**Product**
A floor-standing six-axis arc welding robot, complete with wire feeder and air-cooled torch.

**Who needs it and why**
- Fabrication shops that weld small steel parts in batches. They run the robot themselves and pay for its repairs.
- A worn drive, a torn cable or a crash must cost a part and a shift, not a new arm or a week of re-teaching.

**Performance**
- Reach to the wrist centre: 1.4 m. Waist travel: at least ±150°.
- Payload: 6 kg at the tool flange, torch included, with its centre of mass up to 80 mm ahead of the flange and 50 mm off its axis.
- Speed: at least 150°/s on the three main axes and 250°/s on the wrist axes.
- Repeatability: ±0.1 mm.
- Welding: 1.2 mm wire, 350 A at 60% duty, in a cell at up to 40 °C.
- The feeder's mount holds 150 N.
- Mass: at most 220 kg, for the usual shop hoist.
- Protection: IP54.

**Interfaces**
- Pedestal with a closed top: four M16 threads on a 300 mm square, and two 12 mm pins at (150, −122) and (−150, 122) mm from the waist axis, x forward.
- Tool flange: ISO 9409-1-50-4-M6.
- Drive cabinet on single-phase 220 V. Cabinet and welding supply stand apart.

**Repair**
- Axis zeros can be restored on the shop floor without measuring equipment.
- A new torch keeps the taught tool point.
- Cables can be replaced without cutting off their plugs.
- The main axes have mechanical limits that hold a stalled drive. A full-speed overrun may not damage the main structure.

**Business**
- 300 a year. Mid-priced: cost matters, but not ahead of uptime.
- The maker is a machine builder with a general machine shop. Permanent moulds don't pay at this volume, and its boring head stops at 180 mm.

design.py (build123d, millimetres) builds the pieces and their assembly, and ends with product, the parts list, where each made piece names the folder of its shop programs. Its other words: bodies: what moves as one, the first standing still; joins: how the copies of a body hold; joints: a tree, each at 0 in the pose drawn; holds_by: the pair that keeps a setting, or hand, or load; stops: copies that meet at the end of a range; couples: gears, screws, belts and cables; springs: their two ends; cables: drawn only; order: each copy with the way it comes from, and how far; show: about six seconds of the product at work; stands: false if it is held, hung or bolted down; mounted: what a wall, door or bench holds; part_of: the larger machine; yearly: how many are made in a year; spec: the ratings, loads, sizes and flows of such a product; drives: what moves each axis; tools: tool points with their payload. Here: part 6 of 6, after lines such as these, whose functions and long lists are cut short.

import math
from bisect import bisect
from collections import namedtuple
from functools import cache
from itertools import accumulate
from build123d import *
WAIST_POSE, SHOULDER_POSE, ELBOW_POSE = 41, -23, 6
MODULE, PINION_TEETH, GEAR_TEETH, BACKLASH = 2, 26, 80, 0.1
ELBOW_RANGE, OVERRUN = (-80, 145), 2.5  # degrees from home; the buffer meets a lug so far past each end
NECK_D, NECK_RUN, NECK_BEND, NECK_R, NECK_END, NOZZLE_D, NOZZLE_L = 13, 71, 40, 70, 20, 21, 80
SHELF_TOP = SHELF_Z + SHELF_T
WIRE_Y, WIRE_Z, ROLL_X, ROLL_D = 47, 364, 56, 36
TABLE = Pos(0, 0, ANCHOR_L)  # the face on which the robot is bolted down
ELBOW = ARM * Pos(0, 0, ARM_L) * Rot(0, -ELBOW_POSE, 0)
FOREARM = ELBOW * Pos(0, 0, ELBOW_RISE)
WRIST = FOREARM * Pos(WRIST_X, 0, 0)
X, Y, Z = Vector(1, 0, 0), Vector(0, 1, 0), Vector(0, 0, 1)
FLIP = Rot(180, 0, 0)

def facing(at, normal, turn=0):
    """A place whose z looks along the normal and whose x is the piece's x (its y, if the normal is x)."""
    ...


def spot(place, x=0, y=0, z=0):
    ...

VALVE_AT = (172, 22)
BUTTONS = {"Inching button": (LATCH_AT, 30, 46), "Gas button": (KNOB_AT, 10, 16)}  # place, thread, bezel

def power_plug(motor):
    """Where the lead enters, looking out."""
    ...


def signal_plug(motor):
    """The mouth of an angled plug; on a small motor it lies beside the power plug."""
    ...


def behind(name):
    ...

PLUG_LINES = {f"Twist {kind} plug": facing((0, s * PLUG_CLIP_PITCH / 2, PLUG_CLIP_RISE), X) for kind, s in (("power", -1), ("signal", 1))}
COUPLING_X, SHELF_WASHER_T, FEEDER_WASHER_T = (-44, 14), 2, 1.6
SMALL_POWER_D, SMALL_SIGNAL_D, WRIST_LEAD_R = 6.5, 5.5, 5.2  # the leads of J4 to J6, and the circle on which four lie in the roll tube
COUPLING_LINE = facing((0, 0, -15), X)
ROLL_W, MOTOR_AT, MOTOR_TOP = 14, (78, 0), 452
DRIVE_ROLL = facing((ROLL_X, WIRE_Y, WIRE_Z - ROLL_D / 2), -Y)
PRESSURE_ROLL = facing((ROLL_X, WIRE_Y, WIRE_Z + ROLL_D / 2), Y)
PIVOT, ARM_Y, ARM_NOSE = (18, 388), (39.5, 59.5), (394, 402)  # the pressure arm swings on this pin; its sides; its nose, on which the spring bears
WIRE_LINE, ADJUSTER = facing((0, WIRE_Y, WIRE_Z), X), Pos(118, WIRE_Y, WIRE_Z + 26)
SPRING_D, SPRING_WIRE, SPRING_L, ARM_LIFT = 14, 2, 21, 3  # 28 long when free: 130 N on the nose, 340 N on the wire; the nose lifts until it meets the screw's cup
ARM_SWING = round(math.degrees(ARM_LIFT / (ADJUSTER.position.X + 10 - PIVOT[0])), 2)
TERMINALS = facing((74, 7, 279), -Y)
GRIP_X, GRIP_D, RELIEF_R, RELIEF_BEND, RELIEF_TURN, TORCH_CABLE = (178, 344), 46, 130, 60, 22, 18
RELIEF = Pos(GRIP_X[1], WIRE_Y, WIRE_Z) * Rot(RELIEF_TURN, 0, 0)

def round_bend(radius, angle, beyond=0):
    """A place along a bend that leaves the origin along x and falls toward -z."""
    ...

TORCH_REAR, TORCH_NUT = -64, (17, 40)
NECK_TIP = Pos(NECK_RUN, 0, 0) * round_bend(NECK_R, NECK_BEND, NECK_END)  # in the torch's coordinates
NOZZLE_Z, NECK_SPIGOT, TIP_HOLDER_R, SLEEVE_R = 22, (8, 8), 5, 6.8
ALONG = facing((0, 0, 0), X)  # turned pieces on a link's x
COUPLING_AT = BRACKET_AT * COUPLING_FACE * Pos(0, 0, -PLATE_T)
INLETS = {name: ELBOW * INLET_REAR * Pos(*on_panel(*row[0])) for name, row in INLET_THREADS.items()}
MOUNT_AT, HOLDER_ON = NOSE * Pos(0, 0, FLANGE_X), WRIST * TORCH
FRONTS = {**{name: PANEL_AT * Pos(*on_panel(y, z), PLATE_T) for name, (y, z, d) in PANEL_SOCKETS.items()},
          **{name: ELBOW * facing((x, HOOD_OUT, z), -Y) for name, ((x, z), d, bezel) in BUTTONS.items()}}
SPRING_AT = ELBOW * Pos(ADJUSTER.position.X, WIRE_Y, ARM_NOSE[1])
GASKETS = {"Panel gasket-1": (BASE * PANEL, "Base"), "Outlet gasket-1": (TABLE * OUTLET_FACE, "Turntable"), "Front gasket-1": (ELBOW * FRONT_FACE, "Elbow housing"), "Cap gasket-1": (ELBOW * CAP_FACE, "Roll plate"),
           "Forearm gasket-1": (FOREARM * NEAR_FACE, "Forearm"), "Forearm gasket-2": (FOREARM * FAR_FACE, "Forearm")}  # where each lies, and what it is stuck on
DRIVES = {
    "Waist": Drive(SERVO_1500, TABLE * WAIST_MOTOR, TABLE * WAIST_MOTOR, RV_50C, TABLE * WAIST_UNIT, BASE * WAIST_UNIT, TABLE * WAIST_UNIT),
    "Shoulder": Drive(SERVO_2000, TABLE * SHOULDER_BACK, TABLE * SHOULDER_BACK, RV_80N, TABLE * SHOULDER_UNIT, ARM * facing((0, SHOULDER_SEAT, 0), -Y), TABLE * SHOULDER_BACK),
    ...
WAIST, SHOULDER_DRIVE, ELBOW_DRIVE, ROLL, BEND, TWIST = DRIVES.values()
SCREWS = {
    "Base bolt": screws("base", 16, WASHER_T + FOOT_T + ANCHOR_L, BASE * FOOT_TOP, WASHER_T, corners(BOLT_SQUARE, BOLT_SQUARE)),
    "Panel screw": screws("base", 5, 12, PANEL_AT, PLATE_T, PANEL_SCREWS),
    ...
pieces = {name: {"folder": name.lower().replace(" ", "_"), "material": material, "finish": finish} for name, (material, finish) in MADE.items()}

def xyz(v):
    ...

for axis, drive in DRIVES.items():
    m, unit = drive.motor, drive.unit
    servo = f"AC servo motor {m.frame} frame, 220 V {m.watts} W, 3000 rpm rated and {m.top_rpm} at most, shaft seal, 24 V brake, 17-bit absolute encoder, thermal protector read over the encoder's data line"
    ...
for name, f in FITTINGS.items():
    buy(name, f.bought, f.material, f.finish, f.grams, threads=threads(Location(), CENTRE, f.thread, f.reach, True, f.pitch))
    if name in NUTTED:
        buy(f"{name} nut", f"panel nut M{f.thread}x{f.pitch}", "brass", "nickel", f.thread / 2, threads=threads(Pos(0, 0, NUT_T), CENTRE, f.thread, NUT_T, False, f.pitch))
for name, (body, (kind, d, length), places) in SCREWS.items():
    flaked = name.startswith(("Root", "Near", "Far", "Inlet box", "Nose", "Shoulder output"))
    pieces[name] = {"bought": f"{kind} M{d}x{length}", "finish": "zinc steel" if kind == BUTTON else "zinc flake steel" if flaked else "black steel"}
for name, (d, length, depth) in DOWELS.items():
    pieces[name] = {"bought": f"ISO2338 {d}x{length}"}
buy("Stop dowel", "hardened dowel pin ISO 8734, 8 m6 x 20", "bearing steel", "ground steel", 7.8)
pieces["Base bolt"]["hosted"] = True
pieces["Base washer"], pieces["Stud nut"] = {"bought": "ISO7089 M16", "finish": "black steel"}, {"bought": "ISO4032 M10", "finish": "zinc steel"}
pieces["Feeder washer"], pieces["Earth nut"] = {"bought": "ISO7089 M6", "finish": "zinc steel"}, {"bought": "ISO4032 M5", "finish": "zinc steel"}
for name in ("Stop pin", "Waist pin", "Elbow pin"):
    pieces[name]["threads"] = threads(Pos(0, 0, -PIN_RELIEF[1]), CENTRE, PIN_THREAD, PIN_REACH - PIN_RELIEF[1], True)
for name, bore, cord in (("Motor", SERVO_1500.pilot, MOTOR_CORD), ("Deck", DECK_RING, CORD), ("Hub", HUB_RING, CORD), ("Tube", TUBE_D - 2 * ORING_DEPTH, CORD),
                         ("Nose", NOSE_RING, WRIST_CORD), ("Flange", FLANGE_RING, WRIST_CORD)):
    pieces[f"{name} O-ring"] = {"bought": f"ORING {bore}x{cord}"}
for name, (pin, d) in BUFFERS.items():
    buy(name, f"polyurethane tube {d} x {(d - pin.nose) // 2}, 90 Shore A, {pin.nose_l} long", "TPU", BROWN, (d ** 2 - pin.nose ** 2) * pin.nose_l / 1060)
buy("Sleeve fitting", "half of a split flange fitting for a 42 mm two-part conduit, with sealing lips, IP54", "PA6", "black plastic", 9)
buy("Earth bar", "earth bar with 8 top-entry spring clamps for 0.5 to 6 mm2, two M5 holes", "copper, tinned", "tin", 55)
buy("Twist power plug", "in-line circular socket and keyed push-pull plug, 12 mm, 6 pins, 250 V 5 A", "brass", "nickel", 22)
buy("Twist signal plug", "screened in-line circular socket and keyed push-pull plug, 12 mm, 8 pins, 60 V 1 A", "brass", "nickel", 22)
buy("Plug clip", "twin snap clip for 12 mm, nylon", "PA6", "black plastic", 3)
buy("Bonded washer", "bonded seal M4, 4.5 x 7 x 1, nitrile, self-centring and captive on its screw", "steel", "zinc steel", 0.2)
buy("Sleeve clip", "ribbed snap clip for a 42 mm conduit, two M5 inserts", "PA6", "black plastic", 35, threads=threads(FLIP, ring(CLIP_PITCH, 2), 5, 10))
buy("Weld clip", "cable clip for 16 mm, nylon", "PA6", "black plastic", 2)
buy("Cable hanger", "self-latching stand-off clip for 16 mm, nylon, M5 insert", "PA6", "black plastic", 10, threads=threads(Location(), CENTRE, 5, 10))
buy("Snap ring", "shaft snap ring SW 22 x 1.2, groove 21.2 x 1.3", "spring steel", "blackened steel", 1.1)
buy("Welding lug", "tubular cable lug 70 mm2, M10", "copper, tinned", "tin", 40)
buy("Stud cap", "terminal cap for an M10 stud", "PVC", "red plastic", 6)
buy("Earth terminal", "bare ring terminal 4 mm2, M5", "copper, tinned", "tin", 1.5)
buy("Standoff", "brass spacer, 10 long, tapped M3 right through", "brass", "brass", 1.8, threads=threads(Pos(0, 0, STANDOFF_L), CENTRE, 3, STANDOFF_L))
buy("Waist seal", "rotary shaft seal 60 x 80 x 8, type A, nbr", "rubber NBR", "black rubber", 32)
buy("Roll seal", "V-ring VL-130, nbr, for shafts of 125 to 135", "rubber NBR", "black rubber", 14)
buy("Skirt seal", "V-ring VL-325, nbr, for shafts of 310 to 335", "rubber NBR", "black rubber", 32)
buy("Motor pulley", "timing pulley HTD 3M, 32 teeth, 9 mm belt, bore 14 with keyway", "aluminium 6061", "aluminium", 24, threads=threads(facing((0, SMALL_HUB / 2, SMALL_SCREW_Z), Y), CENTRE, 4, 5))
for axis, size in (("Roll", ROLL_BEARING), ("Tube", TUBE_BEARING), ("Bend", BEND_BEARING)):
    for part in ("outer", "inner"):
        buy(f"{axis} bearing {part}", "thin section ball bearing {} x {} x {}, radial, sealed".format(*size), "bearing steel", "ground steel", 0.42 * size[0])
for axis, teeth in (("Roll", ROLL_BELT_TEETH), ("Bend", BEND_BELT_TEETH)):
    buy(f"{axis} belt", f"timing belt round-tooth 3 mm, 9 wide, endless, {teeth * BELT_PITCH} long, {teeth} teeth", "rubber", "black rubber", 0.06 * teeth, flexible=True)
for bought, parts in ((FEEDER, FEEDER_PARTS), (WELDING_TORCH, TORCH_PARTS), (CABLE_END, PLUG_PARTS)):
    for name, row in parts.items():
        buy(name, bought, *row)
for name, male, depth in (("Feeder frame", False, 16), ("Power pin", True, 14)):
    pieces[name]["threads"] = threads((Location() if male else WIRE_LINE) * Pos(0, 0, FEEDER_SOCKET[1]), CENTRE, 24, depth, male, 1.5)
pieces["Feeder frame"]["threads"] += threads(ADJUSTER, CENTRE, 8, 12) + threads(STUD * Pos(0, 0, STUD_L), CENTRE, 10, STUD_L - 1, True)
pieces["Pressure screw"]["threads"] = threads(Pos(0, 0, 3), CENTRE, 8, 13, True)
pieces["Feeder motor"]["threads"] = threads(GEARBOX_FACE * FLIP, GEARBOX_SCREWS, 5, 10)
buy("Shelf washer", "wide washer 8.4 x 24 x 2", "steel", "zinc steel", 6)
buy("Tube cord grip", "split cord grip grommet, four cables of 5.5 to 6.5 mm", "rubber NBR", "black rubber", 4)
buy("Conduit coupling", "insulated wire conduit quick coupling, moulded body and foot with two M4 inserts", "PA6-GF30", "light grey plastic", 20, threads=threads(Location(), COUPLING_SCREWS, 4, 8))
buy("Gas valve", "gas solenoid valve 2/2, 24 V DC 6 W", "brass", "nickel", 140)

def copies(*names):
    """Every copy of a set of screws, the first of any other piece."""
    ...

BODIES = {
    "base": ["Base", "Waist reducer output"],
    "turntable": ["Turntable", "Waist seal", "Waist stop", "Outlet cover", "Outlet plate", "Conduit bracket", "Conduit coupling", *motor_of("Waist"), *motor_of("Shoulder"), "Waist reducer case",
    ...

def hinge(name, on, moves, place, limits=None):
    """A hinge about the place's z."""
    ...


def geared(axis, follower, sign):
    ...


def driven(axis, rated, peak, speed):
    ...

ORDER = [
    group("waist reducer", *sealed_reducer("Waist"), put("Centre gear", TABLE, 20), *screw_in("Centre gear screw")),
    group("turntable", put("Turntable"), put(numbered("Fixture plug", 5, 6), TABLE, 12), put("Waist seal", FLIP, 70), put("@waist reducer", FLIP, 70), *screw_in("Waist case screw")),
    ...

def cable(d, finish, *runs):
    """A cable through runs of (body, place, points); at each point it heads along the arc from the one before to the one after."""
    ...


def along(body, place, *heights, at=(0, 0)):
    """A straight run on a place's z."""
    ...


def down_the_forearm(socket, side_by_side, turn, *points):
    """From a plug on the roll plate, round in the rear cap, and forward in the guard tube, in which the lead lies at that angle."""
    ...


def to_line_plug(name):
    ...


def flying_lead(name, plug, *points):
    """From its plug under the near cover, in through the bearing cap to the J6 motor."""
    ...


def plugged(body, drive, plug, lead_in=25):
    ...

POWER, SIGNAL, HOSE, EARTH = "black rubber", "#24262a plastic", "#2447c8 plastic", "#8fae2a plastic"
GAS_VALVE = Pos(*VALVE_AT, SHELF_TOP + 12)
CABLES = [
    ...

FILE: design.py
    cable(15, "#a9adb8 plastic", along("elbow", INLETS["Feeder plug"], 58, 64), ("elbow", ELBOW, [(7, -81, 175), (-16, -75, 145), (-38, -72, 115), (-91, -75, 96), (-150, -75, 120), (-184, -52, 190), (-168, -40, 268), (-110, -42, 318),
                                                                                                (-20, -66, 312), (45, -62, 292)]), along("elbow", ELBOW * TERMINALS, 25, 0)),  # in spiral wrap
    cable(SMALL_POWER_D, POWER, *down_the_forearm("Wrist socket", 3.5, 90, (340, 0, 6), (400, -6, 6.5)), plugged("forearm", BEND, power_plug)),
    cable(SMALL_SIGNAL_D, SIGNAL, *down_the_forearm("Wrist signal socket", 3, 0, (340, 6, -4), (400, -4, -6.5)), plugged("forearm", BEND, signal_plug)),
    cable(SMALL_POWER_D, POWER, *down_the_forearm("Wrist socket", -3.5, 270, (330, -12, -7), (395, -52, -10), (450, -78, -13)), to_line_plug("Twist power plug")),
    cable(SMALL_SIGNAL_D, SIGNAL, *down_the_forearm("Wrist signal socket", -3, 180, (330, -16, 4), (395, -52, 10), (450, -78, 13)), to_line_plug("Twist signal plug")),
    cable(SMALL_POWER_D, POWER, *flying_lead("Twist power plug", power_plug, (614, -76, -11), (638, -53, -6))),
    cable(SMALL_SIGNAL_D, SIGNAL, *flying_lead("Twist signal plug", signal_plug, (614, -76, 11), (638, -53, 6))),
    cable(6, HOSE, along("elbow", ELBOW * GAS_VALVE * facing((0, 0, 0), Y), 22, 28), ("elbow", ELBOW, [(160, 68, 268), (134, 66, 292), (122, 50, 322), (120, WIRE_Y, WIRE_Z - 21)])),
    cable(5, SIGNAL, along("elbow", ELBOW * TERMINALS, 0, 12, at=(-13, 11)), ("elbow", ELBOW, [(48, -30, 308), (30, -32, 360), (22, -18, 408), (34, 0, 430), (MOTOR_AT[0] - 26, MOTOR_AT[1], 430)])),
    cable(4, SIGNAL, along("elbow", ELBOW * TERMINALS, 0, 10, at=(13, -8)), ("elbow", ELBOW, [(110, -18, 268), (146, -16, 268), (170, -10, 288), (172, 2, 318), (*VALVE_AT, 314), (*VALVE_AT, SHELF_TOP + 52)])),
    *[cable(4, SIGNAL, along("elbow", FRONTS[name], -behind(name), -32), ("elbow", ELBOW, [(102 + 38 * k, -84, 312)]), along("elbow", ELBOW * TERMINALS, 20, 0, at=(4 + 9 * k, 11))) for k, name in enumerate(BUTTONS)],
    cable(8, POWER, ("elbow", ELBOW, [(120, 26, WIRE_Z), (127, 10, 366), (162, 12, 344), (205, 18, 303), (238, 20, 278), (252, 24, 302), (246, 36, 336), (245, 38, 343)])),  # the torch's sense lead
    cable(TORCH_CABLE, POWER, along("elbow", ELBOW * RELIEF * round_bend(RELIEF_R, RELIEF_BEND), -5, 25), ("forearm", FOREARM, [(535, 108, 76), (620, 132, 18)]),
          ("flange", WRIST, [(100, 108, 4), (158, 64, 60), (163, 42, 118), (158, 20, 168), (176, 4, 196)]), along("flange", HOLDER_ON * ALONG, TORCH_REAR - 16, TORCH_REAR)),
    cable(8, "#20262e plastic", along("elbow", ELBOW * WIRE_LINE, -12, -50), ("elbow", ELBOW, [(-220, 44, 330), (-412, 32, 231), (-518, 20, 152), (-576, 8, 66), (-576, -6, -52)]),
          ("turntable", TABLE, [(-412, -30, 738), (-264, -30, 729), (-110, -22, 750)]), along("turntable", COUPLING_AT * COUPLING_LINE, COUPLING_X[0] - 50, COUPLING_X[0])),
]

product = {
    "name": "Six-axis arc welding robot",
    "yearly": 300,
    "part_of": "welding cell",
    "pieces": pieces,
    "bodies": {body: copies(*names, *[name for name, row in SCREWS.items() if row.body == body]) for body, names in BODIES.items()},
    "joins": [[*copies(a, b), kind] for a, b, kind in (  # the faces of inlet box, outlet plate, roll plate and forearm root take flange sealant
        ("Waist seal", "Turntable", "press"), ("Roll bearing inner", "Drive shaft", "press"), ("Tube bearing outer", "Roll pulley", "press"), ("Bend bearing outer", "Wrist body", "press"),
        ("Flange pin", "Tool flange", "press"), ("Torch key", "Torch holder", "press"), ("Tube cord grip", "Roll tube", "press"), ("Roll tube", "Roll flange", "glue"), ("Holder cap", "Torch body", "clamp"),
        *[(f"{name}-{k}", piece, "press") for name, piece in (("Stop dowel", "Turntable"), ("Roll plate dowel", "Elbow housing"), ("Link dowel", "Torch link")) for k in (1, 2)],
        ("Snap ring", "Roll tube", "snap"), ("Root dowel", "Roll flange", "press"), ("Nose dowel", "Wrist body", "press"), *[("Plug clip", name, "clamp") for name in PLUG_LINES],
        *[(name, piece, "glue") for name, (place, piece) in GASKETS.items()],
        ("Roll seal", "Elbow housing", "press"), ("Skirt seal", "Base", "press"), ("Stud cap", "Feeder frame", "press"),
        ("Waist buffer", "Waist pin", "press"), ("Shoulder buffer", "Stop pin-1", "press"), ("Buffer", "Elbow pin", "press"))],  # these six are stretched on
    "joints": [
        hinge("waist", "base", "turntable", WAIST.case * FLIP, [-165 - WAIST_POSE, 165 - WAIST_POSE]),
        hinge("shoulder", "turntable", "lower arm", SHOULDER_DRIVE.case * FLIP, [-75 - SHOULDER_POSE, 135 - SHOULDER_POSE]),
        # The feeder's shelf would meet the lower arm at 157. With J2 back past -60 the controller keeps J3 above -70, which clears the conduit bracket.
        hinge("elbow", "lower arm", "elbow", ELBOW_DRIVE.case, [limit - ELBOW_POSE for limit in ELBOW_RANGE]),
        hinge("roll", "elbow", "forearm", ROLL.case, [-180, 180]),
        hinge("bend", "forearm", "wrist", BEND.case * Pos(0, 0, 12), [-130, 110]),  # the limits with the torch on: its tail would meet the forearm at 125
        hinge("twist", "wrist", "flange", TWIST.case, [-200, 200]),  # what the torch cable's slack allows
        hinge("waist input", "turntable", "waist input", WAIST.input * FLIP),
        hinge("roll input", "elbow", "roll input", ROLL.input),
        hinge("bend input", "forearm", "bend input", BEND.input),
        *[hinge(f"{axis.lower()} rotor", on, f"{axis.lower()} rotor", DRIVES[axis].rotor) for axis, on in zip(DRIVES, ("turntable", "turntable", "elbow", "elbow", "forearm", "wrist"))],
        hinge("wire feed", "elbow", "drive roll", ELBOW * DRIVE_ROLL * FLIP),
        {**hinge("pressure arm", "elbow", "pressure arm", ELBOW * facing((PIVOT[0], WIRE_Y, PIVOT[1]), -Y), [0, ARM_SWING]), "holds_by": copies("Pressure roll", "Drive roll")},
        hinge("pressure roll", "pressure arm", "pressure roll", ELBOW * PRESSURE_ROLL),
    ],
    "stops": [{"joint": "pressure arm", "at": 0, "between": copies("Pressure roll", "Drive roll")}, {"joint": "pressure arm", "at": ARM_SWING, "between": copies("Pressure arm", "Pressure screw")}],
    "springs": [{"copy": "Pressure spring-1", "from": ["pressure arm", xyz(SPRING_AT.position)], "to": ["elbow", xyz(spot(SPRING_AT, 0, 0, SPRING_L))]}],
    "couples": [
        geared("Waist", "waist input", -1), geared("Shoulder", "shoulder rotor", 1), geared("Elbow", "elbow rotor", 1),
        geared("Roll", "roll input", -1), geared("Bend", "bend input", -1), geared("Twist", "twist rotor", 1),
        {"follows": "waist rotor", "drive": "waist input", "ratio": -GEAR_TEETH / PINION_TEETH, "between": copies("Pinion", "Centre gear")},
        {"follows": "roll rotor", "drive": "roll input", "between": copies("Motor pulley-1", "Roll pulley"), "belt": "Roll belt-1"},
        {"follows": "bend rotor", "drive": "bend input", "between": copies("Motor pulley-2", "Bend pulley"), "belt": "Bend belt-1"},
        {"follows": "pressure roll", "drive": "wire feed", "between": copies("Pressure roll", "Drive roll"), "friction": True},
    ],
    "drives": [  # motor torque times ratio, less 20% in cycloidal and 30% in strain wave gears, or the reducer's rating where that is lower
        driven("Waist", 380, 1100, 175), driven("Shoulder", 650, 1950, 175), driven("Elbow", 167, 410, 185), driven("Roll", 33, 98, 330), driven("Bend", 16, 34, 360), driven("Twist", 11, 33, 600),
        {"joint": "wire feed", "by": copies("Feeder motor", "Drive roll"), "rated": 2.5, "peak": 6, "speed": 950},
    ],
    "tools": [{"on": "Tool flange-1", "at": xyz(MOUNT_AT.position), "payload_kg": 6}],
    "cables": CABLES,
    "order": ORDER,
    "show": [
        {"move": {"waist": -40, "shoulder": 40, "elbow": -25, "roll": 30, "bend": -35, "twist": 20}, "seconds": 1.5},
        {"move": {"waist": 15, "shoulder": 48, "elbow": -15, "roll": -30, "bend": -45, "twist": -40, "wire feed": 1440}, "seconds": 3, "steady": True},
        {"move": {"waist": 0, "shoulder": 0, "elbow": 0, "roll": 0, "bend": 0, "twist": 0}, "seconds": 1.5},
    ],
    "stands": False,
    "mounted": copies("Base", "Base bolt"),
    "spec": {"grams": 170000,
             "ip": 54,
             "loads": [{"on": "Tool flange-1", "newtons": 60}, {"on": "Shelf-1", "newtons": 150}],  # payload; feeder mount
             "mates": [["Tool flange-1", "PCD 50"], ["Base-1", "holes 300"]],
             "flows": [{"of": "argon", "bar": 2, "in": xyz(spot(HOLDER_ON, TORCH_REAR + 3)), "out": xyz(spot(HOLDER_ON * NECK_TIP, 5.5, 0, NOZZLE_Z + NOZZLE_L - 3)), "bore": 2}]},
}
